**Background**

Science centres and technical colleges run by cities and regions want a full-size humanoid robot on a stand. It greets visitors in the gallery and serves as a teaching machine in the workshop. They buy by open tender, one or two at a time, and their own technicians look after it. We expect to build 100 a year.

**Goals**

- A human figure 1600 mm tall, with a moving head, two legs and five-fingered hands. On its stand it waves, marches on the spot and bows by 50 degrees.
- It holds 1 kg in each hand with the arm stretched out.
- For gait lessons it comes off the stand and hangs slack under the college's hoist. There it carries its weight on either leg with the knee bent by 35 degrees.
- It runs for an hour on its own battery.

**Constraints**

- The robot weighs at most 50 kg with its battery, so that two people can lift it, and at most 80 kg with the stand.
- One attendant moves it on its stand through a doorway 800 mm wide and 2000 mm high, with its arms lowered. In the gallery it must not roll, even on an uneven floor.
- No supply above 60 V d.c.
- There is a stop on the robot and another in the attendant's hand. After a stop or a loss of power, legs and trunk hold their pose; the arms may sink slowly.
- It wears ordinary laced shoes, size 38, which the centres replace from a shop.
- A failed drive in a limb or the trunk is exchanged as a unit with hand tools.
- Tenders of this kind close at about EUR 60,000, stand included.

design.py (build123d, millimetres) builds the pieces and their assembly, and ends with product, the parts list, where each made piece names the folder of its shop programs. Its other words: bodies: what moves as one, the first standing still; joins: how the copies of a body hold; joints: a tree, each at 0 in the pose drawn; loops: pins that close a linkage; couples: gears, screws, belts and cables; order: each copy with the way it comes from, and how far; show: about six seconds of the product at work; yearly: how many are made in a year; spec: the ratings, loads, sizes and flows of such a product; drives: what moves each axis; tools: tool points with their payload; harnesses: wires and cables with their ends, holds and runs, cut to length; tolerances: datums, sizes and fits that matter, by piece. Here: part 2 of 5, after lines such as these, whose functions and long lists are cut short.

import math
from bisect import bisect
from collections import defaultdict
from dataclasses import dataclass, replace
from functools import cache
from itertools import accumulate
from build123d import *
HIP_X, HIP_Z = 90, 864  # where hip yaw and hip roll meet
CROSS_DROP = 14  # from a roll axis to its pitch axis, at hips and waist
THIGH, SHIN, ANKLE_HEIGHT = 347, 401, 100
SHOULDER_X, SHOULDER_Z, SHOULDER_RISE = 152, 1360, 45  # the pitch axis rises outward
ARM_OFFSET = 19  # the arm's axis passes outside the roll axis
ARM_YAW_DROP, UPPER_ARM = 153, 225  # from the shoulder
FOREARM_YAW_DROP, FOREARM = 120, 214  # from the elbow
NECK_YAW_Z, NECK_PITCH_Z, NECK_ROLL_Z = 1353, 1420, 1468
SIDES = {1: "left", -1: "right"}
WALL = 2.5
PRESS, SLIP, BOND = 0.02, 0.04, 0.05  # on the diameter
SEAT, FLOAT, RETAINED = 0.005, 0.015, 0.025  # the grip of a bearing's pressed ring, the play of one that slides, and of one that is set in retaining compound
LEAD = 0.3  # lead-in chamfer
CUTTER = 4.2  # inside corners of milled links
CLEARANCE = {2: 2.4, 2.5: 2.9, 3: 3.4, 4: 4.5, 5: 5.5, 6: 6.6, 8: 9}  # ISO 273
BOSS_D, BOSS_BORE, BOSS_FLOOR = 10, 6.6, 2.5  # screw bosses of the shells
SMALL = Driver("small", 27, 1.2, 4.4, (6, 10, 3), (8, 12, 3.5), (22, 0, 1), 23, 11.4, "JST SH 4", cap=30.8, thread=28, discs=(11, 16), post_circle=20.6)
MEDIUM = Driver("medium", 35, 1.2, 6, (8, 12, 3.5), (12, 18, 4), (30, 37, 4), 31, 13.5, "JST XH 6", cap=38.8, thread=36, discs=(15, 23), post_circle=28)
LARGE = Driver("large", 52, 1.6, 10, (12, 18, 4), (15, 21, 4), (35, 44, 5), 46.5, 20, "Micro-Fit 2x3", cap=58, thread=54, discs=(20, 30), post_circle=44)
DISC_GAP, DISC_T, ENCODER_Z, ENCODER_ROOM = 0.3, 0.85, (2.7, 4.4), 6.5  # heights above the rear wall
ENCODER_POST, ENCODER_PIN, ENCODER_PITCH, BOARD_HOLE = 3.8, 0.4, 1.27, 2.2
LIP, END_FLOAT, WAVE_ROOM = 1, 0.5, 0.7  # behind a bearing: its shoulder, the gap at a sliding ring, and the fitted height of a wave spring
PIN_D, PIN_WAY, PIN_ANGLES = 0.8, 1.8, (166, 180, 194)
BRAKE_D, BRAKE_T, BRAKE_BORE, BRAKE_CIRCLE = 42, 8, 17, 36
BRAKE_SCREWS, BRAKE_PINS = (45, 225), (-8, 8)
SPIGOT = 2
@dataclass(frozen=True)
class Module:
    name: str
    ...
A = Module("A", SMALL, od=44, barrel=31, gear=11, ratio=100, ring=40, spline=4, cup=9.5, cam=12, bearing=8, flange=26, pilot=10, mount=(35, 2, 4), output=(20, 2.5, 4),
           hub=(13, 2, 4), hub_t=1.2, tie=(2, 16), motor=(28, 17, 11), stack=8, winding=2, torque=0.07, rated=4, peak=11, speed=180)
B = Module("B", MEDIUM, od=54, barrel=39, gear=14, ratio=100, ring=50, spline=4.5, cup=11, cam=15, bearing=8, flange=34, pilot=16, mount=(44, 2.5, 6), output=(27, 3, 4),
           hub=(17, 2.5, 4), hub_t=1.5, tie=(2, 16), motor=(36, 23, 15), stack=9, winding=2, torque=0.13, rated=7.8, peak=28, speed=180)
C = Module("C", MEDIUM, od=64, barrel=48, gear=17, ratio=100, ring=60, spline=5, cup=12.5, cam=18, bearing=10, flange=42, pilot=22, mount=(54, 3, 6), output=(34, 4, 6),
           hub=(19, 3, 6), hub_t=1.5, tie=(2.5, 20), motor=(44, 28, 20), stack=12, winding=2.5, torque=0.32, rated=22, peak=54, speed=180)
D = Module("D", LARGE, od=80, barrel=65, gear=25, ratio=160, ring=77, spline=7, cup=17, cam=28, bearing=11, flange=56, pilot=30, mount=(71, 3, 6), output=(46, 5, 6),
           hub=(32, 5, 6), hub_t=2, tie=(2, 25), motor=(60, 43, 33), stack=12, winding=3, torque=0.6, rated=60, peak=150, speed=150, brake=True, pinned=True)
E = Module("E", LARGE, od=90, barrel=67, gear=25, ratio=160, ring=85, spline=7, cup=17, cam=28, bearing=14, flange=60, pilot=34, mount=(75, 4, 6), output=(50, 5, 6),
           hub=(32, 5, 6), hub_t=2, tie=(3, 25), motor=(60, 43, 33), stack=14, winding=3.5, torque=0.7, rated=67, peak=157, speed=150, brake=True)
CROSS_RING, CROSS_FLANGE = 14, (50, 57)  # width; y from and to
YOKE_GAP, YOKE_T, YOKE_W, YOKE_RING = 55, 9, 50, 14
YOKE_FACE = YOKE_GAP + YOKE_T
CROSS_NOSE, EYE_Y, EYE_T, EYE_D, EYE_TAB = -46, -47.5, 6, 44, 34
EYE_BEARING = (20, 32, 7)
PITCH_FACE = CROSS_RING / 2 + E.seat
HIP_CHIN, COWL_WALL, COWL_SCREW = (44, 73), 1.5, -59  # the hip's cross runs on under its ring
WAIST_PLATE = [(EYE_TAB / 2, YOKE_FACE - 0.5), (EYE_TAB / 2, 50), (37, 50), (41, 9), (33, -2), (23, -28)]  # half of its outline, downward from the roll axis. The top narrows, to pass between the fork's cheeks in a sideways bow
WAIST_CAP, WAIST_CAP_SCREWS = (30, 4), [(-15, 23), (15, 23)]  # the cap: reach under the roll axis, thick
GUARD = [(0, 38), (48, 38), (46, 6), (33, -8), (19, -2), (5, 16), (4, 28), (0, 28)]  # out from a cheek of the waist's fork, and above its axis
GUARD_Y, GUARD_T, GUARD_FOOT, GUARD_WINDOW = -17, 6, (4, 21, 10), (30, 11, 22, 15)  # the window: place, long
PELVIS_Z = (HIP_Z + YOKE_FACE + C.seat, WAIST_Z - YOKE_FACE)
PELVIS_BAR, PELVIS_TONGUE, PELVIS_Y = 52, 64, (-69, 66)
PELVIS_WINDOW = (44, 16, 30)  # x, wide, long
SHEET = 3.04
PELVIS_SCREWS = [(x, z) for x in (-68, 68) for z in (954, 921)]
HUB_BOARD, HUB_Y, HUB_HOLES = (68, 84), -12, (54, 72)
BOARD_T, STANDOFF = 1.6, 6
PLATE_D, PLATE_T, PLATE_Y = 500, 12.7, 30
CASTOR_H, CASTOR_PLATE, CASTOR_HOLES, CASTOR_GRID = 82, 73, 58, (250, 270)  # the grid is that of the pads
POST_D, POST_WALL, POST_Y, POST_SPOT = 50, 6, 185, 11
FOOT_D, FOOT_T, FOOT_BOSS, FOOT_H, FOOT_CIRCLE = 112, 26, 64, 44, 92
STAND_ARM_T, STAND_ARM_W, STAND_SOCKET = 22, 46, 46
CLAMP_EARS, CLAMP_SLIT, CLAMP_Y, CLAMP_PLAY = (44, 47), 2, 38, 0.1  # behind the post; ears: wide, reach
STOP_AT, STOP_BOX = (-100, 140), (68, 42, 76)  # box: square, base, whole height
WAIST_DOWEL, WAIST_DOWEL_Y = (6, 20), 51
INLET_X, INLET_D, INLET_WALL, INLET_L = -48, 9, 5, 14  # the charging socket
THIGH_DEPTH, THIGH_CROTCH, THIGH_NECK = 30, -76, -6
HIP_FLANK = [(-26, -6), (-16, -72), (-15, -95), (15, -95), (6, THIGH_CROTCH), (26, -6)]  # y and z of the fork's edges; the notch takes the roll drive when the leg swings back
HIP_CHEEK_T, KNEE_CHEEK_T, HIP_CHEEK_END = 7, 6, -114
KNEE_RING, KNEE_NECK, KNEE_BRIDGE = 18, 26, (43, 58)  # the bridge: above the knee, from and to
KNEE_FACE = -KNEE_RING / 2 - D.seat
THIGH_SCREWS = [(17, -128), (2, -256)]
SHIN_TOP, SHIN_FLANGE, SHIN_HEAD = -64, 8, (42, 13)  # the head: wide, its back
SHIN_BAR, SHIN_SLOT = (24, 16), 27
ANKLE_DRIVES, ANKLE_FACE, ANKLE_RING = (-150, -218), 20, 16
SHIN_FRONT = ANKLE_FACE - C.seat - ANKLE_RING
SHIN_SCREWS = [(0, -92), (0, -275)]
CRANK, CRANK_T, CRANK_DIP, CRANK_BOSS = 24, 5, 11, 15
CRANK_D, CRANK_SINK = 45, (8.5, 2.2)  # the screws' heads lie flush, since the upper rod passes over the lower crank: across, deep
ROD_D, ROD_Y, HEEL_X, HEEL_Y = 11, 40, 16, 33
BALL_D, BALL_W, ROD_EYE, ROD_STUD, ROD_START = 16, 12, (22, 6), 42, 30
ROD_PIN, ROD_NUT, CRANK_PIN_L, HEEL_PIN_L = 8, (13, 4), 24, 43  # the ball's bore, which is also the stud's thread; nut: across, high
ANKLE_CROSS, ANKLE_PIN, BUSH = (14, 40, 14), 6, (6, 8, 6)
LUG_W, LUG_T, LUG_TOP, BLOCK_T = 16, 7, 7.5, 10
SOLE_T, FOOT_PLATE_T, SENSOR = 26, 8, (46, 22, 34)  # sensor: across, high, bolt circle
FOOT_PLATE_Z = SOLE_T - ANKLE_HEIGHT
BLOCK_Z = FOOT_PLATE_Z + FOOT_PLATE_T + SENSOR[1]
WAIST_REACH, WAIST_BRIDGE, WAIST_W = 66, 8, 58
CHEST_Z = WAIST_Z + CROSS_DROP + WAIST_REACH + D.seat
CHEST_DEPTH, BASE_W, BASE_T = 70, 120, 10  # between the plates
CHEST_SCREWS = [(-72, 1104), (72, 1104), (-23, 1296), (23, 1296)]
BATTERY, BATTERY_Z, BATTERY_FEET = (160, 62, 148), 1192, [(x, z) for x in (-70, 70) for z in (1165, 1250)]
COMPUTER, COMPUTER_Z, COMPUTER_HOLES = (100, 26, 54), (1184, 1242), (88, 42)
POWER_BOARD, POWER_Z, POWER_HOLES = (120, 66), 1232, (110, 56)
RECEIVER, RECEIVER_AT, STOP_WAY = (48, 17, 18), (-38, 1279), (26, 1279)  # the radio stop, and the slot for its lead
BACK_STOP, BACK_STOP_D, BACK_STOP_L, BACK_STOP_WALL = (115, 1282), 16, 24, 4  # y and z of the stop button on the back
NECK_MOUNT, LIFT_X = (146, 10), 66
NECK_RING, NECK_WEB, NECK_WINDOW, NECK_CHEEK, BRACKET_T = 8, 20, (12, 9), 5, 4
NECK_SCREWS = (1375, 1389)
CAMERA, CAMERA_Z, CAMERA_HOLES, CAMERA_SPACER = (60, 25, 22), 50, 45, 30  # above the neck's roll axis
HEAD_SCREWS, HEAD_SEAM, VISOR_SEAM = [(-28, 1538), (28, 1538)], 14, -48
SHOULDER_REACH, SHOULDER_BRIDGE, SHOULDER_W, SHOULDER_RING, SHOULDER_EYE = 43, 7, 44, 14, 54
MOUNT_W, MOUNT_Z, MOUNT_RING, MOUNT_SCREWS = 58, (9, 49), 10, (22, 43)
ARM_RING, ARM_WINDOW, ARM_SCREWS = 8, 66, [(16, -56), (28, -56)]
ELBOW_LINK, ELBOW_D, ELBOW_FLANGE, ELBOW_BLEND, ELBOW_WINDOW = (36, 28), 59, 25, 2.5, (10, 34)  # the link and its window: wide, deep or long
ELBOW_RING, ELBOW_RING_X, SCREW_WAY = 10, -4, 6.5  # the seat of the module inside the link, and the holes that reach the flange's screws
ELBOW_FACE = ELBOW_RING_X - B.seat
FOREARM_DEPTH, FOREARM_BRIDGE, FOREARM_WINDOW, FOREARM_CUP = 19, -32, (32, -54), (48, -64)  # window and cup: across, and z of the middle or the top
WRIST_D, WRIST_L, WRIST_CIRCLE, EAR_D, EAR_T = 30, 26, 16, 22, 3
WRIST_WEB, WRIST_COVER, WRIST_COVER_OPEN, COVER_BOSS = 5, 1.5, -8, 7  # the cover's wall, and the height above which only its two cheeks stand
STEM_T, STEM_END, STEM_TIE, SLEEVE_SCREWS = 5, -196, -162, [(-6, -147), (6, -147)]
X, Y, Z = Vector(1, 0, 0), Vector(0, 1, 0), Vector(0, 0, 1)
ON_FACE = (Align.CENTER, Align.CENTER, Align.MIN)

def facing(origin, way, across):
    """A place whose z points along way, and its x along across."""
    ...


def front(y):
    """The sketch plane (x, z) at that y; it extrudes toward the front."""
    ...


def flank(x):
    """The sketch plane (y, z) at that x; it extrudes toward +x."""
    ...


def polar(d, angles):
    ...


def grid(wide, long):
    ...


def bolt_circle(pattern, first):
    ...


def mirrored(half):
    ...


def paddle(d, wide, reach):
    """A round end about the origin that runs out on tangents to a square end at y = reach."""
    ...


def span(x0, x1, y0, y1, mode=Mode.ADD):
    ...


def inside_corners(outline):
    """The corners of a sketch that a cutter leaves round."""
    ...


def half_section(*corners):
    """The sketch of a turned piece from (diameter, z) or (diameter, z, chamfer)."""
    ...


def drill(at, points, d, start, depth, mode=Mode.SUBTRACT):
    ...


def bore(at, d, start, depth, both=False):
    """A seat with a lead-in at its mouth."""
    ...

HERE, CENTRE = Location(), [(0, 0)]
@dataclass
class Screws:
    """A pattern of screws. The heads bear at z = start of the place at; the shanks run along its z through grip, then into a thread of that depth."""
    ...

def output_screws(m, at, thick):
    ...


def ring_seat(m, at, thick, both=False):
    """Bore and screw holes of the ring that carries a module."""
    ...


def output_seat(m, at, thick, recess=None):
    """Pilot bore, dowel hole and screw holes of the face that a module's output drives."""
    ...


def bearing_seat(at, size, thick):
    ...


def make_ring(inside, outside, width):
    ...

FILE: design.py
def make_motor_disc(driver):
    """The encoder's outer target. It is dished, so that its track lies round the output's, in one plane with it."""
    hole, inside, outside, top = driver.tail_bearing[0] + BOND, driver.discs[0] + 2 * DISC_GAP, driver.discs[1], 2 * DISC_T + DISC_GAP
    with BuildPart() as disc:
        revolve(half_section((hole, 0), (outside, 0), (outside, top), (inside, top), (inside, DISC_T), (hole, DISC_T)), Axis.Z)
    return disc.part


def make_output_disc(driver):
    return make_ring(driver.cam_bearing[0] + BOND, driver.discs[0], DISC_T)


def make_encoder(driver):
    """The reading head, with a ring of coils over each target. Neither has a magnet."""
    low, high = ENCODER_Z
    with BuildPart() as head:
        with BuildSketch(Plane.XY.offset(low)):
            Circle((driver.rim - SLIP) / 2)
            Rectangle(driver.discs[1] + 1, driver.rim, mode=Mode.INTERSECT)
            Circle(driver.cam_bearing[0] / 2 + DISC_GAP, mode=Mode.SUBTRACT)
        extrude(amount=high - low)
        drill(HERE, driver.posts, ENCODER_POST, 0, ENCODER_ROOM, Mode.ADD)
        drill(HERE, driver.posts, BOARD_HOLE, 0, ENCODER_ROOM)
        drill(HERE, driver.encoder_pins, ENCODER_PIN, high, ENCODER_ROOM + driver.thick + 0.6 - high, Mode.ADD)
    return head.part


def make_driver_board(driver):
    with BuildPart() as board:
        Cylinder(driver.board / 2, driver.thick, align=ON_FACE)
        Hole(driver.bore / 2)
        drill(HERE, polar(driver.pin_circle, PIN_ANGLES), PIN_D + 0.2, 0, driver.thick)
        drill(HERE, driver.posts, BOARD_HOLE, 0, driver.thick)
        drill(HERE, driver.encoder_pins, ENCODER_PIN + 0.2, 0, driver.thick)
        if driver is LARGE:
            drill(HERE, polar(BRAKE_CIRCLE, BRAKE_PINS), PIN_D + 0.2, 0, driver.thick)
    return board.part


# ---- Stand
FOOT_SCREWS = Screws(facing((0, 0, FOOT_T), -Z, X), polar(FOOT_CIRCLE, (24, 156, 204, 336)), 8, FOOT_T, PLATE_T, blind=False)
ARM_BOLTS = Screws(facing((0, 51, PELVIS_Z[0] - STAND_ARM_T), Z, X), grid(30, 16), 6, STAND_ARM_T - 7, PELVIS_Z[1] - PELVIS_Z[0], start=7, blind=False)
POST_TOP = PELVIS_Z[0] - 8
CLAMP_Z = {"Post foot": (11, FOOT_H - 10), "Stand arm": (POST_TOP - 29, POST_TOP - 10)}
CASTOR_AXLE, CASTOR_SPINDLE = facing((33, 0, 25 - CASTOR_H), Y, X), -14
CASTORS = [Pos(x - CASTOR_SPINDLE, PLATE_Y + y, -PLATE_T) for x, y in grid(*CASTOR_GRID)]


def clamp_screws(piece):
    """Two across the slit of a socket; they draw it shut on the post."""
    wide = CLAMP_EARS[0]
    return Screws(facing((-wide / 2, CLAMP_Y, 0), X, Y), [(0, z) for z in CLAMP_Z[piece]], 8, (wide + CLAMP_SLIT) / 2, (wide - CLAMP_SLIT) / 2 + 1, blind=False)


def clamp_outline():
    with BuildSketch() as outline:
        Circle(FOOT_BOSS / 2)
        span(-CLAMP_EARS[0] / 2, CLAMP_EARS[0] / 2, 0, CLAMP_EARS[1])
        fillet(inside_corners(outline), CUTTER)
    return outline.sketch


def saw_slit(start, depth):
    with BuildSketch(Plane.XY.offset(start)) as slit:
        span(-CLAMP_SLIT / 2, CLAMP_SLIT / 2, 0, FOOT_D)
    extrude(slit.sketch, amount=depth, dir=Z, mode=Mode.SUBTRACT)


def castor_screws(at):
    return Screws(at, grid(CASTOR_HOLES, CASTOR_HOLES), 6, 4, PLATE_T, start=-4, blind=False)


def make_stand_plate():
    with BuildPart() as plate:
        drill(HERE, [(0, PLATE_Y)], PLATE_D, -PLATE_T, PLATE_T, Mode.ADD)
        drill(Pos(0, POST_Y), FOOT_SCREWS.points, FOOT_SCREWS.d, -PLATE_T, PLATE_T)
        for at in CASTORS:
            castor_screws(at).tap()
    return plate.part


def make_post_foot(sawn=True):
    with BuildPart() as foot:
        with BuildSketch() as flange:
            Circle(FOOT_D / 2)
            span(-FOOT_D, FOOT_D, CLAMP_Y - 11, FOOT_D, Mode.SUBTRACT)  # room for the clamp's screws
            add(clamp_outline())
            fillet(inside_corners(flange), CUTTER)
        extrude(amount=FOOT_T)
        extrude(clamp_outline(), amount=FOOT_H, dir=Z)
        bore(HERE, POST_D + CLAMP_PLAY, 0, FOOT_H, both=True)
        clamp_screws("Post foot").clear()
        clamp_screws("Post foot").tap()
        FOOT_SCREWS.clear()
        if sawn:
            saw_slit(0, FOOT_H)
    return foot.part


def make_post():
    with BuildPart() as post:
        with BuildSketch():
            Circle(POST_D / 2)
            Circle(POST_D / 2 - POST_WALL, mode=Mode.SUBTRACT)
        extrude(amount=POST_TOP)
    return post.part


def make_stand_arm(sawn=True):
    """Caps the post and reaches under the pelvis."""
    with BuildPart() as arm:
        with BuildSketch(Plane.XY.offset(PELVIS_Z[0])):
            add(paddle(FOOT_BOSS, STAND_ARM_W, 35 - POST_Y))
            with Locations((0, -68)):
                SlotOverall(54, 26, rotation=90, mode=Mode.SUBTRACT)
        extrude(amount=-STAND_ARM_T)
        extrude(Pos(0, 0, PELVIS_Z[0]) * clamp_outline(), amount=STAND_SOCKET, dir=-Z)
        bore(HERE, POST_D + CLAMP_PLAY, PELVIS_Z[0] - STAND_SOCKET, POST_TOP - PELVIS_Z[0] + STAND_SOCKET)
        for d, depth in ((CLEARANCE[6], STAND_ARM_T), (POST_SPOT, ARM_BOLTS.start)):
            drill(Pos(0, -POST_Y) * ARM_BOLTS.at, ARM_BOLTS.points, d, 0, depth)
        drill(HERE, CENTRE, POST_D - 2 * POST_WALL, POST_TOP, PELVIS_Z[0] - POST_TOP)
        clamp_screws("Stand arm").clear()
        clamp_screws("Stand arm").tap()
        if sawn:
            saw_slit(PELVIS_Z[0] - STAND_SOCKET, STAND_SOCKET)
    return arm.part


def make_post_plug():
    """Shuts the stand arm over the post, flush, so that the pelvis's back slides over it."""
    d, deep = POST_D - 2 * POST_WALL, PELVIS_Z[0] - POST_TOP
    with BuildPart() as plug:
        revolve(half_section((0, -2), (d - 4, -2), (d - 4, -deep), (d, -deep, 1), (d, 0), (0, 0)), Axis.Z)
    return plug.part


def make_castor():
    """Levelling castor, size 60: top plate and swivelling body."""
    with BuildPart() as castor:
        with BuildSketch():
            RectangleRounded(CASTOR_PLATE, CASTOR_PLATE, 7)
        extrude(amount=-4)
        drill(HERE, CENTRE, 56, -12, 8, Mode.ADD)
        for z, long, x in ((-12, 62, 0), (-40, 82, 3), (-70, 88, 4)):
            with BuildSketch(Plane.XY.offset(z)), Locations((x, 0)):
                RectangleRounded(long, 46, 18)
        loft()
        with Locations((36, 0, -52)):
            Box(58, 28, 52, mode=Mode.SUBTRACT)  # wheel well
        with Locations((CASTOR_SPINDLE, 0, -41)):
            Box(38, 60, 16, mode=Mode.SUBTRACT)  # window of the thumb wheel
            Cylinder(6, 16)
        with Locations(CASTOR_AXLE):
            Cylinder(4, 28)
        castor_screws(HERE).clear()
    return castor.part


def make_castor_wheel():
    with BuildPart() as wheel:
        with Locations(CASTOR_AXLE):
            Cylinder(25, 28)
            chamfer(wheel.edges().filter_by(GeomType.CIRCLE), 3)
            Hole(4.05)
    return wheel.part


def make_castor_dial():
    with BuildPart() as dial:
        with BuildSketch(Plane.XY.offset(-49)), Locations((CASTOR_SPINDLE, 0)):
            Circle(18.5)
            Circle(6, mode=Mode.SUBTRACT)
        extrude(amount=16)
    return dial.part


def make_castor_pad():
    with BuildPart() as pad:
        drill(HERE, [(CASTOR_SPINDLE, 0)], 42, -CASTOR_H, CASTOR_H - 70, Mode.ADD)
    return pad.part


def make_stop_base():
    side, high, _ = STOP_BOX
    with BuildPart() as base:
        with BuildSketch():
            RectangleRounded(side, side, 5)
        extrude(amount=high)
        offset(amount=-WALL, openings=base.faces().sort_by(Axis.Z)[-1])
        drill(facing((0, side / 2, high / 2), Y, X), CENTRE, 9, 0, 28, Mode.ADD)  # aerial
    return base.part


def make_stop_lid():
    side, low, high = STOP_BOX
    with BuildPart() as lid:
        with BuildSketch(Plane.XY.offset(low)):
            RectangleRounded(side, side, 5)
        extrude(amount=high - low)
        offset(amount=-WALL, openings=lid.faces().sort_by(Axis.Z)[0])
    return lid.part


def make_stop_button():
    with BuildPart() as button:
        revolve(half_section((0, 0), (29.5, 0), (29.5, 11), (22, 11), (22, 20), (40, 24), (40, 39, 5), (0, 39)), Axis.Z)
    return button.part


# ---- Pelvis
PELVIS_T = PELVIS_Z[1] - PELVIS_Z[0]
PELVIS_MID = sum(PELVIS_Z) / 2
APRON_SCREWS = Screws(facing((0, PELVIS_Y[0] - SHEET, PELVIS_MID), Y, X), [(-18, 0), (18, 0)], 4, SHEET, 10, button=True)
HUB_PLACE = facing((0, HUB_Y, PELVIS_Z[0] - STANDOFF), -Z, X)
HUB_SCREWS = Screws(facing((0, HUB_Y, PELVIS_Z[0] - STANDOFF - BOARD_T), Z, X), grid(*HUB_HOLES), 3, STANDOFF + BOARD_T, 9)
SEAT_SCREWS = Screws(facing((0, PELVIS_Y[1] + BOSS_FLOOR, PELVIS_MID), -Y, X), [(-25, 0), (25, 0)], 3, BOSS_FLOOR, 8, button=True)
WAIST_BOLTS = Screws(facing((0, 0, PELVIS_Z[1] + YOKE_T), -Z, X), bolt_circle(C.output, 0), C.output[1], YOKE_T, PELVIS_T, button=True, blind=False)
INLET_PLACE = facing((INLET_X, PELVIS_Y[1], PELVIS_MID), Y, X)


def make_pelvis_frame():
    with BuildPart() as frame:
        with BuildSketch(Plane.XY.offset(PELVIS_Z[0])) as plan:
            Rectangle(2 * HIP_X, PELVIS_BAR)
            span(-PELVIS_TONGUE / 2, PELVIS_TONGUE / 2, *PELVIS_Y)
            span(INLET_X - INLET_D, 0, PELVIS_Y[1] - INLET_WALL, PELVIS_Y[1])
            with GridLocations(2 * HIP_X, 0, 2, 1):
                Circle(C.od / 2)
            fillet(inside_corners(plan), 6)
            with GridLocations(2 * PELVIS_WINDOW[0], 0, 2, 1):
                RectangleRounded(*PELVIS_WINDOW[1:], 6, mode=Mode.SUBTRACT)
            with Locations((0, -41)):
                RectangleRounded(38, 26, 6, mode=Mode.SUBTRACT)
        extrude(amount=PELVIS_T)
        revolve(Pos(0, 0, PELVIS_Z[1]) * half_section((0, 0), (C.pilot - SLIP, 0), (C.pilot - SLIP, SPIGOT + 1, LEAD), (0, SPIGOT + 1)), Axis.Z)
        drill(HERE, [(0, WAIST_DOWEL_Y)], WAIST_DOWEL[0] - PRESS, PELVIS_Z[0], PELVIS_T)
        drill(INLET_PLACE, CENTRE, INLET_D, -INLET_WALL, INLET_WALL)
        for side in SIDES:
            ring_seat(C, Pos(side * HIP_X, 0, HIP_Z + YOKE_FACE), PELVIS_T)
        for screws in (APRON_SCREWS, HUB_SCREWS, SEAT_SCREWS, WAIST_BOLTS, ARM_BOLTS):
            screws.tap()
    return frame.part


def make_charging_socket():
    with BuildPart() as socket:
        revolve(half_section((0, -INLET_L), (INLET_D - 0.1, -INLET_L), (INLET_D - 0.1, 0), (INLET_D + 2, 0), (INLET_D + 2, 1.5, 0.5), (0, 1.5)), Axis.Z)
    return socket.part


def shell_screws(points, y, way):
    """From outside, through the floors of a shell's bosses into a plate whose face is at y."""
    return Screws(facing((0, y - way * BOSS_FLOOR, 0), Y * way, X), [(x, -way * z) for x, z in points], 3, BOSS_FLOOR, SHEET + 0.5, button=True, blind=False)


BRIEF_SCREWS = shell_screws(PELVIS_SCREWS, PELVIS_Y[0] - SHEET, 1)


def make_apron():
    with BuildPart() as apron:
        with BuildSketch(front(PELVIS_Y[0])) as outline:
            Polygon(*mirrored([(74, 969), (74, 915), (56, 915), (36, 946)]), align=None)
            fillet(outline.vertices(), 4)
        extrude(amount=SHEET)
        APRON_SCREWS.clear()
        BRIEF_SCREWS.tap()
    return apron.part


def make_plain_board(size, holes):
    with BuildPart() as board:
        with BuildSketch():
            Rectangle(*size)
            with GridLocations(*holes, 2, 2):
                Circle(1.6, mode=Mode.SUBTRACT)
        extrude(amount=BOARD_T)
    return board.part


# ---- Yoke, eye and cross, about the roll centre. The waist has them upside down
YAW_SEAT = Pos(0, 0, YOKE_FACE)
ROLL_SEAT = facing((0, CROSS_FLANGE[1], 0), Y, X)
EYE_SEAT = facing((0, EYE_Y, 0), -Y, X)
EYE_SCREWS = Screws(facing((0, EYE_Y - EYE_T, YOKE_GAP + YOKE_T / 2), Y, X), [(-10, 0), (10, 0)], 4, EYE_T, 12, button=True)
PITCH_SEAT = facing((PITCH_FACE, 0, 0), -X, Y)  # about the pitch centre
PITCH_CHEEK = PITCH_FACE - E.cheek_z
CAP_SCREWS = Screws(facing((0, EYE_Y - EYE_T - WAIST_CAP[1], 0), Y, X), [(x, -z) for x, z in WAIST_CAP_SCREWS], 3, WAIST_CAP[1], EYE_T, button=True, blind=False)


def cowl_screw(way):
    """About the pitch centre."""
    return Screws(facing((way * (CROSS_RING / 2 + BOSS_FLOOR), 0, COWL_SCREW), -X * way, Y), CENTRE, 3, BOSS_FLOOR, CROSS_RING / 2, button=True, blind=False)


def make_yoke():
    back = CROSS_FLANGE[1] + E.seat + YOKE_RING
    with BuildPart() as yoke:
        with BuildSketch(Plane.XY.offset(YOKE_GAP)):
            Polygon(*mirrored([(EYE_TAB / 2, EYE_Y), (YOKE_W / 2, -15), (YOKE_W / 2, back)]), align=None)
        extrude(amount=YOKE_T)
        with BuildSketch(front(back)):
            add(paddle(E.od, YOKE_W, YOKE_GAP))
        extrude(amount=YOKE_RING)
        ring_seat(E, ROLL_SEAT, YOKE_RING)
        output_seat(C, YAW_SEAT, YOKE_T)
        drill(HERE, [(0, WAIST_DOWEL_Y)], WAIST_DOWEL[0] + PRESS, YOKE_GAP, YOKE_T)
        EYE_SCREWS.tap()
    return yoke.part


def make_yoke_eye():
    with BuildPart() as eye:
        with BuildSketch(front(EYE_Y)):
            add(paddle(EYE_D, EYE_TAB, YOKE_FACE - 0.5))
        extrude(amount=EYE_T)
        drill(EYE_SEAT, CENTRE, EYE_D, 0, EYE_BEARING[2] + LIP, Mode.ADD)
        bearing_seat(EYE_SEAT, EYE_BEARING, EYE_BEARING[2] + LIP)
        EYE_SCREWS.clear()
    return eye.part


def make_waist_plate():
    """The waist's eye: a wide plate that shuts the front between chest and pelvis."""
    with BuildPart() as plate:
        with BuildSketch(front(EYE_Y)) as outline:
            Polygon(*mirrored(WAIST_PLATE), align=None)
            fillet([corner for corner in outline.vertices() if corner.Y < YOKE_GAP], CUTTER)
        extrude(amount=EYE_T)
        bore(EYE_SEAT, EYE_BEARING[1] - SEAT, 0, EYE_T)
        EYE_SCREWS.clear()
        CAP_SCREWS.tap()
    return plate.part


def make_waist_cap():
    """It is centred on the bearing, which stands out of the waist's plate, and is its shoulder."""
    (reach, thick), (_, outside, width) = WAIST_CAP, EYE_BEARING
    with BuildPart() as cap:
        with BuildSketch(front(EYE_Y - EYE_T)) as outline:
            add(paddle(EYE_D, EYE_D - 2, reach))
            fillet(outline.vertices().group_by(Axis.Y)[-1], 3)
        extrude(amount=thick)
        bore(EYE_SEAT, outside + SLIP, EYE_T, width - EYE_T)
        drill(EYE_SEAT, CENTRE, outside - 3, width, EYE_T + thick)
        CAP_SCREWS.clear()
    return cap.part


def make_cross(chin=False):
    """The ring round the pitch module, with the roll module's flange behind and a trunnion in front. The hip's has a chin, which carries the cowls."""
    journal, _, width = EYE_BEARING
    with BuildPart() as cross:
        with BuildSketch(flank(-CROSS_RING / 2)) as outline:
            with Locations((0, -CROSS_DROP)):
                if chin:
                    Ellipse(*HIP_CHIN)
                    Rectangle(E.od, E.od, align=(Align.CENTER, Align.MIN), mode=Mode.SUBTRACT)
                Circle(E.od / 2)
            Polygon((CROSS_NOSE, 11.5), (CROSS_NOSE, -20), (-40, -33), (28, -48), (CROSS_FLANGE[0], -31), (CROSS_FLANGE[0], 31), (0, 30), (0, 11.5), align=None)
            fillet([v for v in inside_corners(outline) if 0 < v.Y < 20 or chin and v.X > 0 > v.Y], CUTTER)
        extrude(amount=CROSS_RING)
        drill(ROLL_SEAT, CENTRE, E.flange + 1, CROSS_FLANGE[0] - CROSS_FLANGE[1], CROSS_FLANGE[1] - CROSS_FLANGE[0], Mode.ADD)
        neck = EYE_Y - CROSS_NOSE
        revolve(EYE_SEAT * half_section((0, neck), (journal + 2, neck), (journal + 2, 0), (journal + SEAT, 0), (journal + SEAT, width, LEAD), (14, width), (14, 0), (0, 0)), Axis.Y)
        ring_seat(E, Pos(0, 0, -CROSS_DROP) * PITCH_SEAT, CROSS_RING, both=True)
        output_seat(E, ROLL_SEAT, CROSS_FLANGE[1] - CROSS_FLANGE[0], recess=SPIGOT + 0.5)
        if chin:
            drill(facing((-CROSS_RING / 2, 0, COWL_SCREW - CROSS_DROP), X, Y), CENTRE, 3, 0, CROSS_RING)
    return cross.part


# ---- Thigh, about the hip's pitch centre. The right leg's frames stand turned half round, so its fork is notched on the other edge
KNEE_SEAT = facing((KNEE_FACE, 0, 0), X, Y)  # about the knee
KNEE_CHEEK = KNEE_FACE + D.cheek_z
CHEEK_T = LARGE.cheek_bearing[2] + LIP
HIP_CHEEK_SCREWS = Screws(facing((THIGH_NECK - CHEEK_T, 0, HIP_CHEEK_END + 12), X, Y), grid(16, 12), 4, CHEEK_T, 11, button=True)
KNEE_CHEEK_SCREWS = Screws(facing((KNEE_CHEEK + CHEEK_T, 0, sum(KNEE_BRIDGE) / 2 - THIGH), -X, Y), [(-8, 0), (8, 0)], 4, CHEEK_T, 11, button=True)
THIGH_WINDOWS = [[(-1, -139), (33, -139), (29, -180), (-6, -180)], [(-7, -189), (28, -189), (21, -245), (-14, -245)]]


def hip_flank(side, d):
    Circle(d / 2)
    Polygon(*[(side * y, z) for y, z in HIP_FLANK[::side]], align=None)


def make_thigh_frame(side):
    hip, knee, bridge = PITCH_FACE + HIP_CHEEK_T, KNEE_FACE - KNEE_CHEEK_T, [z - THIGH for z in KNEE_BRIDGE]
    with BuildPart() as thigh:
        with BuildSketch(front(E.flange)) as outline:
            with BuildLine():
                Polyline((PITCH_FACE, -49), (PITCH_FACE, E.flange), (hip, E.flange), (hip, -48))
                ThreePointArc((hip, -48), (42, -69), (29, -83))
                Polyline((29, -83), (41, -97), (41, -130), (25, -270), (25, bridge[1] + 6), (KNEE_CHEEK, bridge[1]), (KNEE_CHEEK, bridge[0]),
                         (KNEE_FACE, bridge[0]), (KNEE_FACE, -THIGH - D.flange), (knee, -THIGH - D.flange), (knee, bridge[0] + 3), (-22, bridge[1] + 4), (-22, -250),
                         (THIGH_NECK, HIP_CHEEK_END - 6), (THIGH_NECK, THIGH_CROTCH), (8, THIGH_CROTCH))
                ThreePointArc((8, THIGH_CROTCH), (31, -67), (PITCH_FACE, -49))
            make_face()
            for window in THIGH_WINDOWS:
                Polygon(*window, align=None, mode=Mode.SUBTRACT)
            fillet(inside_corners(outline), CUTTER)
            with Locations((0, sum(bridge) / 2 + 3), (22, -106)):
                Circle(7, mode=Mode.SUBTRACT)
            with Locations(*THIGH_SCREWS):
                Circle(CLEARANCE[3] / 2, mode=Mode.SUBTRACT)
        extrude(amount=2 * E.flange)
        with BuildSketch(flank(knee)) as profile:
            hip_flank(side, E.flange + 2)
            span(-THIGH_DEPTH / 2, THIGH_DEPTH / 2, HIP_FLANK[2][1], -THIGH)
            with Locations((0, -THIGH)):
                add(paddle(D.flange + 2, THIGH_DEPTH, KNEE_BRIDGE[0] - 5))
            fillet([corner for corner in inside_corners(profile) if corner.Y > HIP_FLANK[2][1]], 2 * CUTTER)
        extrude(amount=hip - knee, mode=Mode.INTERSECT)
        output_seat(E, PITCH_SEAT, HIP_CHEEK_T)
        output_seat(D, Pos(0, 0, -THIGH) * KNEE_SEAT, KNEE_CHEEK_T)
        HIP_CHEEK_SCREWS.tap()
        KNEE_CHEEK_SCREWS.tap()
    return thigh.part


def make_hip_cheek(side):
    outside, pad = PITCH_CHEEK - CHEEK_T, THIGH_NECK - CHEEK_T
    with BuildPart() as cheek:
        with BuildSketch(front(E.flange / 2)) as outline:
            with BuildLine():
                Polyline((outside, -50), (outside, E.flange), (PITCH_CHEEK, E.flange), (PITCH_CHEEK, -49))
                ThreePointArc((PITCH_CHEEK, -49), (-27, -68), (THIGH_NECK, THIGH_CROTCH))
                Polyline((THIGH_NECK, THIGH_CROTCH), (THIGH_NECK, HIP_CHEEK_END), (pad, HIP_CHEEK_END), (pad, THIGH_CROTCH - CHEEK_T - 1))
                ThreePointArc((pad, THIGH_CROTCH - CHEEK_T - 1), (-32, -73), (outside, -50))
            make_face()
            fillet([corner for corner in inside_corners(outline) if corner.Y < THIGH_CROTCH], CUTTER)
        extrude(amount=E.flange)
        with BuildSketch(flank(outside)) as profile:
            hip_flank(side, LARGE.cheek_bearing[1] + 10)
            span(-THIGH_DEPTH / 2, THIGH_DEPTH / 2, HIP_FLANK[2][1], HIP_CHEEK_END)
            fillet([corner for corner in inside_corners(profile) if HIP_FLANK[2][1] < corner.Y < -E.od / 2], 2 * CUTTER)
        extrude(amount=THIGH_NECK - outside, mode=Mode.INTERSECT)
        bearing_seat(PITCH_SEAT * Pos(0, 0, E.cheek_z), LARGE.cheek_bearing, CHEEK_T)
        HIP_CHEEK_SCREWS.clear()
    return cheek.part


def make_knee_cheek():
    with BuildPart() as cheek:
        with BuildSketch(flank(KNEE_CHEEK)), Locations((0, -THIGH)):
            add(paddle(LARGE.cheek_bearing[1] + 8, THIGH_DEPTH, KNEE_BRIDGE[1]))
        extrude(amount=CHEEK_T)
        bearing_seat(Pos(0, 0, -THIGH) * KNEE_SEAT * Pos(0, 0, D.cheek_z), LARGE.cheek_bearing, CHEEK_T)
        KNEE_CHEEK_SCREWS.clear()
    return cheek.part


# ---- Shin, about the knee
SHIN_MID = (SHIN_FRONT + SHIN_HEAD[1]) / 2
KNEE_RING_SCREWS = Screws(facing((0, SHIN_MID, SHIN_TOP + SHIN_FLANGE), -Z, X), grid(30, 22), 5, SHIN_FLANGE, 15)
CRANK_SCREWS = output_screws(C, HERE, CRANK_T - CRANK_SINK[1])


def pin_screws(length, both=False):
    """They clamp a rod's ball on the tapped end of its hardened pin, which stops just short of the ball's face and takes all the bending."""
    ends = [facing((0, 0, length + END_FLOAT), -Z, X), Pos(0, 0, -END_FLOAT)]
    return [Screws(end, CENTRE, 5, END_FLOAT, 10.5, button=True) for end in ends[:1 + both]]


def ankle_seat(z, way):
    """A calf module, whose crank points along way * x."""
    return facing((0, ANKLE_FACE, z), -Y, Z * way)


def make_knee_ring():
    with BuildPart() as ring:
        with BuildSketch(flank(-KNEE_RING / 2)) as outline:
            Circle(D.od / 2)
            span(-KNEE_NECK / 2, KNEE_NECK / 2, 0, SHIN_TOP)
            span(SHIN_FRONT, 0, SHIN_TOP, SHIN_TOP + SHIN_FLANGE)
            fillet(inside_corners(outline), CUTTER)
        extrude(amount=KNEE_RING)
        with BuildSketch(Plane.XY.offset(SHIN_TOP)):
            span(-SHIN_HEAD[0] / 2, SHIN_HEAD[0] / 2, SHIN_FRONT, SHIN_HEAD[1])
        extrude(amount=SHIN_FLANGE)
        ring_seat(D, KNEE_SEAT, KNEE_RING, both=True)
        KNEE_RING_SCREWS.clear()
    return ring.part

def make_shin_frame():
    head, (wide, deep), seat = SHIN_HEAD[0] / 2, (n / 2 for n in SHIN_BAR), ANKLE_FACE - C.seat
    with BuildPart() as shin:
        with BuildSketch(front(SHIN_HEAD[1])) as outline:
            Polygon(*mirrored([(head, SHIN_TOP), (head, ANKLE_DRIVES[1]), (wide, -290), (wide, -SHIN - 2 * deep)]), align=None)
            with Locations(*[(0, z) for z in ANKLE_DRIVES]):
                Circle(C.od / 2)
            span(-ANKLE_CROSS[0] / 2 - 0.1, ANKLE_CROSS[0] / 2 + 0.1, SHIN_SLOT - SHIN, -SHIN - 2 * deep, Mode.SUBTRACT)
            fillet(inside_corners(outline), CUTTER)
            with Locations(*SHIN_SCREWS):
                Circle(CLEARANCE[3] / 2, mode=Mode.SUBTRACT)
        extrude(amount=SHIN_HEAD[1] - SHIN_FRONT)
        with BuildSketch(flank(-C.od)) as side:
            Polygon((SHIN_FRONT, SHIN_TOP), (SHIN_HEAD[1], SHIN_TOP), (SHIN_HEAD[1], -99), (seat, -114), (seat, -254), (deep, -268), (deep, -SHIN), (-deep, -SHIN), (-deep, -268), (SHIN_FRONT, -254), align=None)
            with Locations((0, -SHIN)):
                Circle(deep)
            fillet(inside_corners(side), CUTTER)
        extrude(amount=2 * C.od, mode=Mode.INTERSECT)
        for z in ANKLE_DRIVES:
            ring_seat(C, ankle_seat(z, 1), ANKLE_RING)
        KNEE_RING_SCREWS.tap()
        drill(facing((0, 0, -SHIN), X, Y), CENTRE, ANKLE_PIN - PRESS, -wide, 2 * wide)
    return shin.part


def make_crank():
    high = ROD_Y - BALL_W / 2 - ANKLE_FACE
    with BuildPart() as crank:
        with BuildSketch() as outline:
            add(paddle(CRANK_D, CRANK_BOSS, -CRANK - CRANK_BOSS / 2 - 0.5))
            fillet(outline.vertices().group_by(Axis.Y)[0], 7)
        extrude(amount=-CRANK_T)
        drill(HERE, [(0, -CRANK)], CRANK_BOSS, -high, high, Mode.ADD)
        drill(HERE, [(0, -CRANK)], ROD_PIN - PRESS, -high, high)
        output_seat(C, HERE, CRANK_T)
        drill(HERE, CRANK_SCREWS.points, CRANK_SINK[0], -CRANK_T, CRANK_SINK[1])
    return crank.part


def rod_points(z, way):
    """The ball centres of a push rod, at the crank and at the heel."""
    dip = math.radians(CRANK_DIP)
    return Vector(way * CRANK * math.cos(dip), ROD_Y, z - CRANK * math.sin(dip)), Vector(way * HEEL_X, HEEL_Y, -SHIN)


def make_push_rod(z):
    top, heel = rod_points(z, 1)
    length = (top - heel).length - 2 * ROD_START
    with BuildPart() as rod:
        Cylinder(ROD_D / 2, length, align=ON_FACE)
        drill(HERE, CENTRE, ROD_PIN, 0, 20)
        drill(HERE, CENTRE, ROD_PIN, length - 20, 20)
    return rod.part


def make_rod_end():
    """The bore lies along y, the M8 stud along +z."""
    with BuildPart() as eye:
        Cylinder(ROD_EYE[0] / 2, ROD_EYE[1], rotation=(90, 0, 0))
        neck, start = ROD_EYE[1] - 0.2, ROD_EYE[0] / 2
        revolve(half_section((0, 0), (neck, 0), (neck, start + 1), (ROD_PIN, start + 6), (ROD_PIN, ROD_STUD), (0, ROD_STUD)), Axis.Z)
        Sphere(BALL_D / 2 + 0.05, rotation=(90, 0, 0), mode=Mode.SUBTRACT)
    return eye.part


def make_rod_ball():
    with BuildPart() as ball:
        Sphere(BALL_D / 2)
        Cylinder(BALL_D, BALL_W, mode=Mode.INTERSECT)
        Hole(ROD_PIN / 2)
    return ball.part


# ---- Ankle and foot, about the ankle's centre
LUG_Y = ANKLE_CROSS[1] / 2 + 0.1
BLOCK_SCREWS = Screws(facing((0, 0, BLOCK_Z + BLOCK_T), -Z, X), bolt_circle((SENSOR[2], 4, 4), 0), 4, BLOCK_T, 9)
SOLE_SCREWS = Screws(Pos(0, 0, FOOT_PLATE_Z), bolt_circle((SENSOR[2], 4, 4), 0), 4, FOOT_PLATE_T - 3, 9.5, start=3, button=True)
LAST_SCREWS = Screws(facing((0, 0, FOOT_PLATE_Z + FOOT_PLATE_T + WALL), -Z, X), [(-23, 28), (23, 28), (0, -35)], 3, WALL, FOOT_PLATE_T, button=True, blind=False)
LAST_TOP = [(-60, 92), (-36, 82), (70, 82)]  # y and height of the last's rim


def make_ankle_cross():
    with BuildPart() as cross:
        Box(*ANKLE_CROSS)
        drill(facing((0, 0, 0), X, Y), CENTRE, BUSH[1], -ANKLE_CROSS[0] / 2, ANKLE_CROSS[0])
        drill(facing((0, 0, 0), Y, X), CENTRE, ANKLE_PIN - PRESS, -ANKLE_CROSS[1] / 2, ANKLE_CROSS[1])  # both roll pins go in from the toe
    return cross.part


def make_ankle_block():
    toe, heel = -LUG_Y - LUG_T, HEEL_Y + LUG_TOP
    with BuildPart() as block:
        with BuildSketch(Plane.XY.offset(BLOCK_Z)):
            Polygon(*mirrored([(LUG_W / 2, toe), (18, -17), (18, 17), (LUG_W / 2, heel)]), align=None)
        extrude(amount=BLOCK_T)
        with BuildSketch(Plane.XY.offset(BLOCK_Z)):
            span(-LUG_W / 2, LUG_W / 2, toe, -LUG_Y)
            span(-LUG_W / 2, LUG_W / 2, LUG_Y, heel)
        extrude(amount=LUG_TOP - BLOCK_Z)
        drill(facing((0, toe, 0), Y, X), CENTRE, BUSH[1], 0, LUG_Y + BUSH[2] + 0.5 - toe)
        drill(facing((0, HEEL_Y, 0), X, Y), CENTRE, ROD_PIN - PRESS, -LUG_W / 2, LUG_W)
        BLOCK_SCREWS.clear()
    return block.part


def make_foot_sensor():
    with BuildPart() as sensor:
        drill(HERE, CENTRE, SENSOR[0], BLOCK_Z - SENSOR[1], SENSOR[1], Mode.ADD)
        BLOCK_SCREWS.tap()
        SOLE_SCREWS.tap()
    return sensor.part


def make_foot_plate():
    with BuildPart() as plate:
        with BuildSketch(Plane.XY.offset(FOOT_PLATE_Z)) as plan:
            Polygon(*mirrored([(22, -166), (39, -100), (25, 46)]), align=None)
            fillet(plan.vertices(), 18)
            with Locations((0, -60), (0, -118)):
                RectangleRounded(36, 46, 10, mode=Mode.SUBTRACT)
        extrude(amount=FOOT_PLATE_T)
        SOLE_SCREWS.clear()
        LAST_SCREWS.tap()
        drill(SOLE_SCREWS.at, SOLE_SCREWS.points, 8.5, 0, SOLE_SCREWS.start)
    return plate.part


# ---- Forks of the waist and the shoulders, about the centre of the module that they hold
@dataclass(frozen=True)
class Fork:
    held: Module
    base: Module  # whose output carries the fork
    face: float  # x of the held module's output face
    cheek: float
    reach: float
    bridge: float
    wide: float
    eye: float
    screw: float

    far = property(lambda f: f.face - f.held.cheek_z)
    eye_t = property(lambda f: f.held.driver.cheek_bearing[2] + LIP)
    held_seat = property(lambda f: facing((f.face, 0, 0), -X, Y))
    base_seat = property(lambda f: facing((0, 0, -f.reach), -Z, Y))
    screws = property(lambda f: Screws(facing((f.far - f.eye_t, 0, f.bridge / 2 - f.reach), X, Y), [(5.5 - f.wide / 2, 0), (f.wide / 2 - 5.5, 0)], f.screw, f.eye_t, 3 * f.screw, button=True))


WAIST_FORK = Fork(E, D, PITCH_FACE, HIP_CHEEK_T, WAIST_REACH, WAIST_BRIDGE, WAIST_W, 54, 4)
SHOULDER_FORK = Fork(C, C, SHOULDER_RING / 2 + C.seat, 6, SHOULDER_REACH, SHOULDER_BRIDGE, SHOULDER_W, SHOULDER_EYE, 3)
EYE_WIRE_Z = -28
GUARD_SEATS = [facing((x, GUARD_Y, 0), -Z, X * way) for x, way in ((WAIST_FORK.face + WAIST_FORK.cheek, 1), (WAIST_FORK.far - WAIST_FORK.eye_t, -1))]


def guard_screws(at=HERE):
    thick, wide, high = GUARD_FOOT
    return Screws(at * facing((thick, 0, GUARD[0][1] - high / 2), -X, Y), [(4 - wide / 2, 0), (wide / 2 - 4, 0)], 3, thick, WAIST_FORK.cheek, button=True, blind=False)


def make_fork(f):
    with BuildPart() as fork:
        with BuildSketch(flank(f.face)):
            add(paddle(f.held.flange + 3, f.wide, f.bridge - f.reach))
        extrude(amount=f.cheek)
        with BuildSketch(Plane.XY.offset(-f.reach)):
            span(f.far, f.face + f.cheek, -f.wide / 2, f.wide / 2)
        extrude(amount=f.bridge)
        output_seat(f.held, f.held_seat, f.cheek)
        output_seat(f.base, f.base_seat, f.bridge)
        f.screws.tap()
        if f is WAIST_FORK:
            guard_screws(GUARD_SEATS[0]).tap()
    return fork.part


def make_fork_eye(f):
    with BuildPart() as eye:
        with BuildSketch(flank(f.far - f.eye_t)):
            add(paddle(f.eye, f.wide, -f.reach))
            if f is SHOULDER_FORK:
                with Locations((0, EYE_WIRE_Z)):
                    SlotOverall(16, 9, mode=Mode.SUBTRACT)
        extrude(amount=f.eye_t)
        bearing_seat(f.held_seat * Pos(0, 0, f.held.cheek_z), f.held.driver.cheek_bearing, f.eye_t)
        f.screws.clear()
        if f is WAIST_FORK:
            guard_screws(GUARD_SEATS[1]).tap()
    return eye.part


def make_cable_guard():
    """Under each corner of the chest; it keeps the waist's cable loops back from the front."""
    (thick, wide, high), (x, z, long, across) = GUARD_FOOT, GUARD_WINDOW
    with BuildPart() as guard:
        with BuildSketch(front(0)) as outline:
            Polygon(*GUARD, align=None)
            fillet([corner for corner in outline.vertices() if corner.X > thick + 0.5], 5)
            with Locations((x, z)):
                SlotOverall(long, across, rotation=-40, mode=Mode.SUBTRACT)
        extrude(amount=GUARD_T / 2, both=True)
        with Locations((0, 0, GUARD[0][1])):
            Box(thick, wide, high, align=(Align.MIN, Align.CENTER, Align.MAX))
        guard_screws().clear()
    return guard.part


# ---- Chest frame: two plates with four blocks between them
CHEST_SEAT = facing((0, 0, CHEST_Z - D.seat), Z, Y)
NECK_SEAT = facing((0, 0, NECK_YAW_Z), -Z, X)
COLLAR_Z = NECK_YAW_Z - A.seat
PLATE_FACE = CHEST_DEPTH / 2 + SHEET
BATTERY_Y = PLATE_FACE + 5
POWER_PLACE = facing((0, CHEST_DEPTH / 2 - STANDOFF, POWER_Z), -Y, X)
POWER_SCREWS = Screws(facing((0, CHEST_DEPTH / 2 - STANDOFF - BOARD_T, POWER_Z), Y, X), grid(*POWER_HOLES), 3, STANDOFF + BOARD_T, SHEET + 1.5, blind=False)
BATTERY_SCREWS = Screws(facing((0, CHEST_DEPTH / 2, 0), Y, X), [(x, -z) for x, z in BATTERY_FEET], 5, SHEET, 10, button=True)
COMPUTER_SCREWS = Screws(facing((0, SHEET, 0), -Y, X), grid(*COMPUTER_HOLES), 3, SHEET, 7, button=True)
RECEIVER_SCREWS = Screws(facing((RECEIVER_AT[0], PLATE_FACE + RECEIVER[1], RECEIVER_AT[1]), -Y, X), [(-17, 0), (17, 0)], 3, RECEIVER[1], SHEET, blind=False)
BACK_STOP_PLACE = facing((0, *BACK_STOP), Y, X)


def shoulder(side):
    """The shoulder's centre, z along the pitch axis and x to the back."""
    return Pos(side * SHOULDER_X, 0, SHOULDER_Z) * Rot(0, side * (90 - SHOULDER_RISE), 0) * Rot(0, 0, 90)


def plate_screws(points, way):
    """Through the front (way 1) or the back plate into a block."""
    return Screws(facing((0, -way * PLATE_FACE, 0), Y * way, X), [(x, -way * z) for x, z in points], 4, SHEET, 9.5, button=True)


def on_mount(across, along):
    """x and z in the chest of a point on the left shoulder mount."""
    at = (shoulder(1) * Pos(0, -across, -SHOULDER_REACH - along)).position
    return at.X, at.Z


BASE_POINTS = [(x, CHEST_Z + BASE_T / 2) for x in (-52, -34, 34, 52)]
NECK_POINTS = [(x, COLLAR_Z - NECK_MOUNT[1] / 2 - 0.5) for x in (-48, 48)]
MOUNT_POINTS = [(way * MOUNT_SCREWS[0], MOUNT_SCREWS[1]) for way in (-1, 1)]
PLATE_POINTS = BASE_POINTS + NECK_POINTS + mirrored([on_mount(*p) for p in MOUNT_POINTS])


def make_chest_plate(way):
    edge, lap = MOUNT_W / 2 + 1, MOUNT_SCREWS[1] - 7
    with BuildPart() as plate:
        with BuildSketch(front(-CHEST_DEPTH / 2 if way > 0 else PLATE_FACE)) as outline:
            Polygon(*mirrored([(24, CHEST_Z), (58, 1134), (64, 1097), (80, 1097), (92, 1190), (112, 1240), on_mount(edge + 10, MOUNT_Z[0]), on_mount(edge, MOUNT_Z[0]), on_mount(edge, lap),
                               on_mount(-edge, lap), on_mount(-edge, 18), (74, 1346), (56, COLLAR_Z - 0.3)]), align=None)
            fillet(outline.vertices(), 3)
            with Locations((0, 1213)):
                RectangleRounded(64, 84, 8, mode=Mode.SUBTRACT)
            with Locations((-72, 1210), (72, 1210)):
                RectangleRounded(20, 50, 8, mode=Mode.SUBTRACT)
            if way < 0:
                with Locations(STOP_WAY):
                    SlotOverall(28, 14, mode=Mode.SUBTRACT)
        extrude(amount=SHEET)
        plate_screws(PLATE_POINTS, way).clear()
        shell_screws(CHEST_SCREWS, -way * PLATE_FACE, way).tap()
        if way > 0:
            drill(BATTERY_SCREWS.at, BATTERY_SCREWS.points, 12, -CHEST_DEPTH - SHEET, SHEET)  # a driver reaches the battery's screws
            for z in COMPUTER_Z:
                drill(Pos(0, -PLATE_FACE, z) * COMPUTER_SCREWS.at, COMPUTER_SCREWS.points, CLEARANCE[3], 0, SHEET)
        else:
            POWER_SCREWS.tap()
            RECEIVER_SCREWS.tap()
            BATTERY_SCREWS.clear()
    return plate.part


def make_chest_base():
    with BuildPart() as base:
        with BuildSketch(Plane.XY.offset(CHEST_Z)):
            Rectangle(BASE_W, CHEST_DEPTH)
            with GridLocations(94, 0, 2, 1):
                RectangleRounded(16, 40, 6, mode=Mode.SUBTRACT)
        extrude(amount=BASE_T)
        ring_seat(D, CHEST_SEAT, BASE_T)
        for way in (1, -1):
            plate_screws(BASE_POINTS, way).tap()
    return base.part


def make_neck_mount():
    wide, thick = NECK_MOUNT
    with BuildPart() as mount:
        with BuildSketch(Plane.XY.offset(COLLAR_Z)):
            Rectangle(wide, CHEST_DEPTH)
            with GridLocations(98, 0, 2, 1):
                RectangleRounded(16, 40, 6, mode=Mode.SUBTRACT)
            with GridLocations(2 * LIFT_X, 0, 2, 1):
                Circle(3, mode=Mode.SUBTRACT)
        extrude(amount=-thick)
        ring_seat(A, NECK_SEAT, thick)
        for way in (1, -1):
            plate_screws(NECK_POINTS, way).tap()
    return mount.part


def make_lifting_eye():
    with BuildPart() as eye:
        revolve(half_section((0, -NECK_MOUNT[1]), (6, -NECK_MOUNT[1]), (6, 0), (14, 0), (11, 8), (0, 8)), Axis.Z)
        with Locations((0, 0, 17)):
            Torus(10, 3, rotation=(90, 0, 0))
    return eye.part


def make_shoulder_mount():
    """About the pitch module's output face."""
    with BuildPart() as mount:
        with BuildSketch(Plane.XY.offset(MOUNT_Z[0])):
            RectangleRounded(MOUNT_W, CHEST_DEPTH, 2)
        extrude(amount=MOUNT_Z[1] - MOUNT_Z[0])
        for z, depth, d in ((C.seat, MOUNT_Z[0] - C.seat, C.od + 1), (C.seat + MOUNT_RING, MOUNT_Z[1], C.ring + 1)):
            with BuildSketch(Plane.XY.offset(z)):
                Circle(d / 2)
                Rectangle(2 * MOUNT_W, 36)
            extrude(amount=depth, mode=Mode.SUBTRACT)
        ring_seat(C, HERE, MOUNT_RING)
        for way in (1, -1):
            plate_screws(MOUNT_POINTS, way).tap()
    return mount.part


def make_battery():
    with BuildPart() as pack:
        with Locations((0, BATTERY_Y + BATTERY[1] / 2, BATTERY_Z)):
            Box(*BATTERY)
        fillet(pack.edges().group_by(Axis.Y)[-1], 14)
        drill(BATTERY_SCREWS.at, BATTERY_SCREWS.points, 12, SHEET, BATTERY_Y - PLATE_FACE, Mode.ADD)
        BATTERY_SCREWS.tap()
    return pack.part


def make_stop_receiver():
    with BuildPart() as case:
        with BuildSketch(front(PLATE_FACE)), Locations(RECEIVER_AT):
            RectangleRounded(RECEIVER[0], RECEIVER[2], 2)
        extrude(amount=-RECEIVER[1])
        RECEIVER_SCREWS.clear()
    return case.part


def make_back_stop():
    with BuildPart() as button:
        revolve(half_section((0, -BACK_STOP_L), (BACK_STOP_D, -BACK_STOP_L), (BACK_STOP_D, 0), (22, 0), (22, 4), (14, 4), (14, 9), (30, 11), (30, 20, 4), (0, 20)), Axis.Z)
    return button.part


def make_computer():
    """A finned case with a fan; its back is y = 0."""
    with BuildPart() as case:
        Box(*COMPUTER, align=(Align.CENTER, Align.MAX, Align.CENTER))
        with BuildSketch(front(-COMPUTER[1])):
            with GridLocations(0, 6, 1, 8):
                Rectangle(COMPUTER[0], 3.5)
            Circle(19)
            Circle(8, mode=Mode.SUBTRACT)
        extrude(amount=-7, mode=Mode.SUBTRACT)
        COMPUTER_SCREWS.tap()
    return case.part


# ---- Neck
NECK_FACE = -NECK_RING / 2 - A.seat
NECK_RISE = NECK_ROLL_Z - NECK_PITCH_Z
NOD_SEAT = facing((NECK_FACE, 0, 0), X, Y)  # about the pitch centre
TILT_SEAT = facing((0, NECK_FACE, 0), Y, X)  # about the roll centre
CAMERA_SCREWS = Screws(facing((0, NECK_FACE, CAMERA_Z), -Y, X), [(-CAMERA_HOLES / 2, 0), (CAMERA_HOLES / 2, 0)], 3, BRACKET_T + CAMERA_SPACER, 8)


def make_neck_post():
    """A flange on the yaw module's output and, above it, the ring of the pitch module. The wires leave by the window in its web."""
    reach = NECK_PITCH_Z - NECK_YAW_Z
    with BuildPart() as post:
        with BuildSketch(flank(-NECK_RING / 2)) as outline:
            with Locations((0, -reach)):
                Circle(A.od / 2)
            span(-NECK_WEB / 2, NECK_WEB / 2, -BRACKET_T, -reach)
            span(LEAD - A.flange / 2, A.flange / 2 - LEAD, 0, -BRACKET_T)
            fillet(inside_corners(outline), 2.5)
            with Locations((0, -BRACKET_T - NECK_WINDOW[1] / 2)):
                RectangleRounded(*NECK_WINDOW, CUTTER, mode=Mode.SUBTRACT)
        extrude(amount=NECK_RING)
        drill(HERE, CENTRE, A.flange + 2, -BRACKET_T, BRACKET_T, Mode.ADD)
        output_seat(A, HERE, BRACKET_T, recess=SPIGOT + 0.5)
        drill(HERE, CENTRE, SMALL.bore + 3, -BRACKET_T - CUTTER, BRACKET_T + CUTTER)
        ring_seat(A, Pos(0, 0, -reach) * NOD_SEAT, NECK_RING, both=True)
        drill(facing((0, -NECK_WEB / 2, 0), Y, X), [(0, z - NECK_YAW_Z) for z in NECK_SCREWS], CLEARANCE[3], 0, NECK_WEB)
    return post.part


def make_neck_bracket():
    """From the pitch module's output up and over to the roll module's ring."""
    with BuildPart() as bracket:
        with BuildSketch(front(NECK_RING / 2)) as outline:
            with Locations((0, NECK_RISE)):
                Circle(A.od / 2)
            Polygon((NECK_FACE - NECK_CHEEK, 26), (0, 26), (-A.od / 2 + 1, NECK_RISE + 6), (NECK_FACE - NECK_CHEEK, 34), align=None)
        extrude(amount=NECK_RING)
        with BuildSketch(flank(NECK_FACE - NECK_CHEEK)):
            add(paddle(A.flange + 1, 20, 26))
        extrude(amount=NECK_CHEEK)
        output_seat(A, NOD_SEAT, NECK_CHEEK)
        ring_seat(A, Pos(0, 0, NECK_RISE) * TILT_SEAT, NECK_RING)
    return bracket.part


def make_head_plate():
    with BuildPart() as plate:
        with BuildSketch(front(NECK_FACE)) as outline:
            add(paddle(A.flange + 1, 24, 14))
            Polygon(*mirrored([(12, 14), (35, 44), (35, 77)]), align=None)
            fillet(inside_corners(outline), 6)
            with Locations((0, CAMERA_Z - 1)):
                RectangleRounded(28, 40, 8, mode=Mode.SUBTRACT)
            with Locations(*[(x, z - NECK_ROLL_Z) for x, z in HEAD_SCREWS]):
                Circle(CLEARANCE[3] / 2, mode=Mode.SUBTRACT)
        extrude(amount=BRACKET_T)
        output_seat(A, TILT_SEAT, BRACKET_T)
        CAMERA_SCREWS.clear()
    return plate.part


def make_camera():
    with BuildPart() as camera:
        with BuildSketch(front(NECK_FACE - CAMERA_SCREWS.grip)), Locations((0, CAMERA_Z)):
            SlotOverall(CAMERA[0], CAMERA[2])
        extrude(amount=CAMERA[1])
        drill(CAMERA_SCREWS.at, [(-19, 0), (19, 0)], 11, CAMERA_SCREWS.grip + CAMERA[1] - 1, 1)  # the lenses, close behind the visor
        CAMERA_SCREWS.tap()
    return camera.part


# ---- Arm. The right arm has the same frames, turned half round
ARM_ROLL_SEAT = facing((0, SHOULDER_FORK.face, 0), -Y, X)  # about the shoulder
ARM_YAW_SEAT = Pos(ARM_OFFSET, 0, -ARM_YAW_DROP)
ELBOW_SEAT = facing((ELBOW_FACE, 0, 0), X, Y)  # about the elbow
ELBOW_CHEEK, ELBOW_CHEEK_T = ELBOW_FACE + B.cheek_z, MEDIUM.cheek_bearing[2] + LIP
ELBOW_CHEEK_SCREWS = Screws(facing((ELBOW_CHEEK + ELBOW_CHEEK_T, 0, FOREARM_BRIDGE - 6), -X, Y), [(-5, 0), (5, 0)], 3, ELBOW_CHEEK_T, 9, button=True)
FOREARM_YAW_SEAT = Pos(0, 0, -FOREARM_YAW_DROP)
SLEEVE_BOLTS = Screws(facing((0, WRIST_L / 2 + EAR_T + BOSS_FLOOR, 0), -Y, X), SLEEVE_SCREWS, 3, BOSS_FLOOR, STEM_T, button=True, blind=False)
WRIST_PITCH_SEAT = facing((0, -WRIST_L / 2, 0), Y, Z)  # about the wrist's pitch centre
WRIST_ROLL_SEAT = facing((WRIST_L / 2, 0, 0), -X, Z)  # about its roll centre
WEB_Z = -WRIST_D / 2 - 1
WRIST_COVER_SCREWS = {way: Screws(facing((x, y, WEB_Z - WRIST_WEB / 2), Y * way, X), CENTRE, 2.5, 2, 6, start=-2, button=True)
                      for way, x, y in ((1, 0, -WRIST_L / 2 - EAR_T), (-1, -10, EAR_D / 2))}


def make_upper_arm():
    seat, inner, outer = B.seat - ARM_YAW_DROP, ARM_OFFSET - B.od / 2 + 1, ARM_OFFSET + B.od / 2 - 1
    with BuildPart() as arm:
        with BuildSketch(front(SHOULDER_RING / 2)) as outline:
            Circle(C.od / 2)
            Polygon((5, 0), (30, 0), (outer - 4, -40), (outer, -ARM_WINDOW), (outer, seat), (inner, seat), (inner, -ARM_WINDOW - 3), (5, -51), align=None)
            span(ARM_OFFSET - B.barrel / 2 - 0.5, ARM_OFFSET + B.barrel / 2 + 0.5, -ARM_WINDOW - 2, seat + ARM_RING, Mode.SUBTRACT)
            fillet(inside_corners(outline), CUTTER)
            with Locations(*ARM_SCREWS):
                Circle(CLEARANCE[3] / 2, mode=Mode.SUBTRACT)
        extrude(amount=SHOULDER_RING)
        with BuildSketch(Plane.XY.offset(seat)), Locations((ARM_OFFSET, 0)):
            Circle(B.od / 2)
            Rectangle(outer - inner, 2 * B.od, mode=Mode.INTERSECT)
        extrude(amount=ARM_RING)
        ring_seat(C, ARM_ROLL_SEAT, SHOULDER_RING, both=True)
        ring_seat(B, ARM_YAW_SEAT, ARM_RING + CUTTER + 1)
    return arm.part


def make_elbow_link():
    """Of one width from the yaw module's flange down round the elbow's module, which lies sunk in it from both sides."""
    (wide, deep), reach = ELBOW_LINK, UPPER_ARM - ARM_YAW_DROP
    seat, back = Pos(0, 0, -reach) * ELBOW_SEAT, B.seat + ELBOW_RING
    with BuildPart() as link:
        with BuildSketch(flank(-wide / 2)) as outline:
            with Locations((0, -reach)):
                Circle(ELBOW_D / 2)
            span(-deep / 2, deep / 2, 0, -reach)
            fillet(inside_corners(outline), CUTTER)
            span(-wide / 2, wide / 2, 0, -ELBOW_FLANGE)
            fillet([corner for corner in inside_corners(outline) if corner.Y > -ELBOW_FLANGE - 1], ELBOW_BLEND)
        extrude(amount=wide)
        with BuildSketch():
            Circle(wide)
            Circle(wide / 2 - LEAD, mode=Mode.SUBTRACT)
        extrude(amount=-ELBOW_FLANGE - ELBOW_BLEND, mode=Mode.SUBTRACT)
        with BuildSketch(flank(0)), Locations((0, -BRACKET_T - ELBOW_WINDOW[1] / 2)):
            RectangleRounded(*ELBOW_WINDOW, CUTTER)
        extrude(amount=wide, both=True, mode=Mode.SUBTRACT)
        output_seat(B, HERE, ELBOW_FLANGE, recess=SPIGOT + 0.5)
        drill(HERE, bolt_circle(B.output, 0), SCREW_WAY, -reach - ELBOW_D, reach + ELBOW_D - ELBOW_FLANGE)
        drill(seat, CENTRE, B.od + 0.6, 0, B.seat)
        drill(seat, CENTRE, B.ring, back, wide)
        ring_seat(B, seat, ELBOW_RING, both=True)
    return link.part
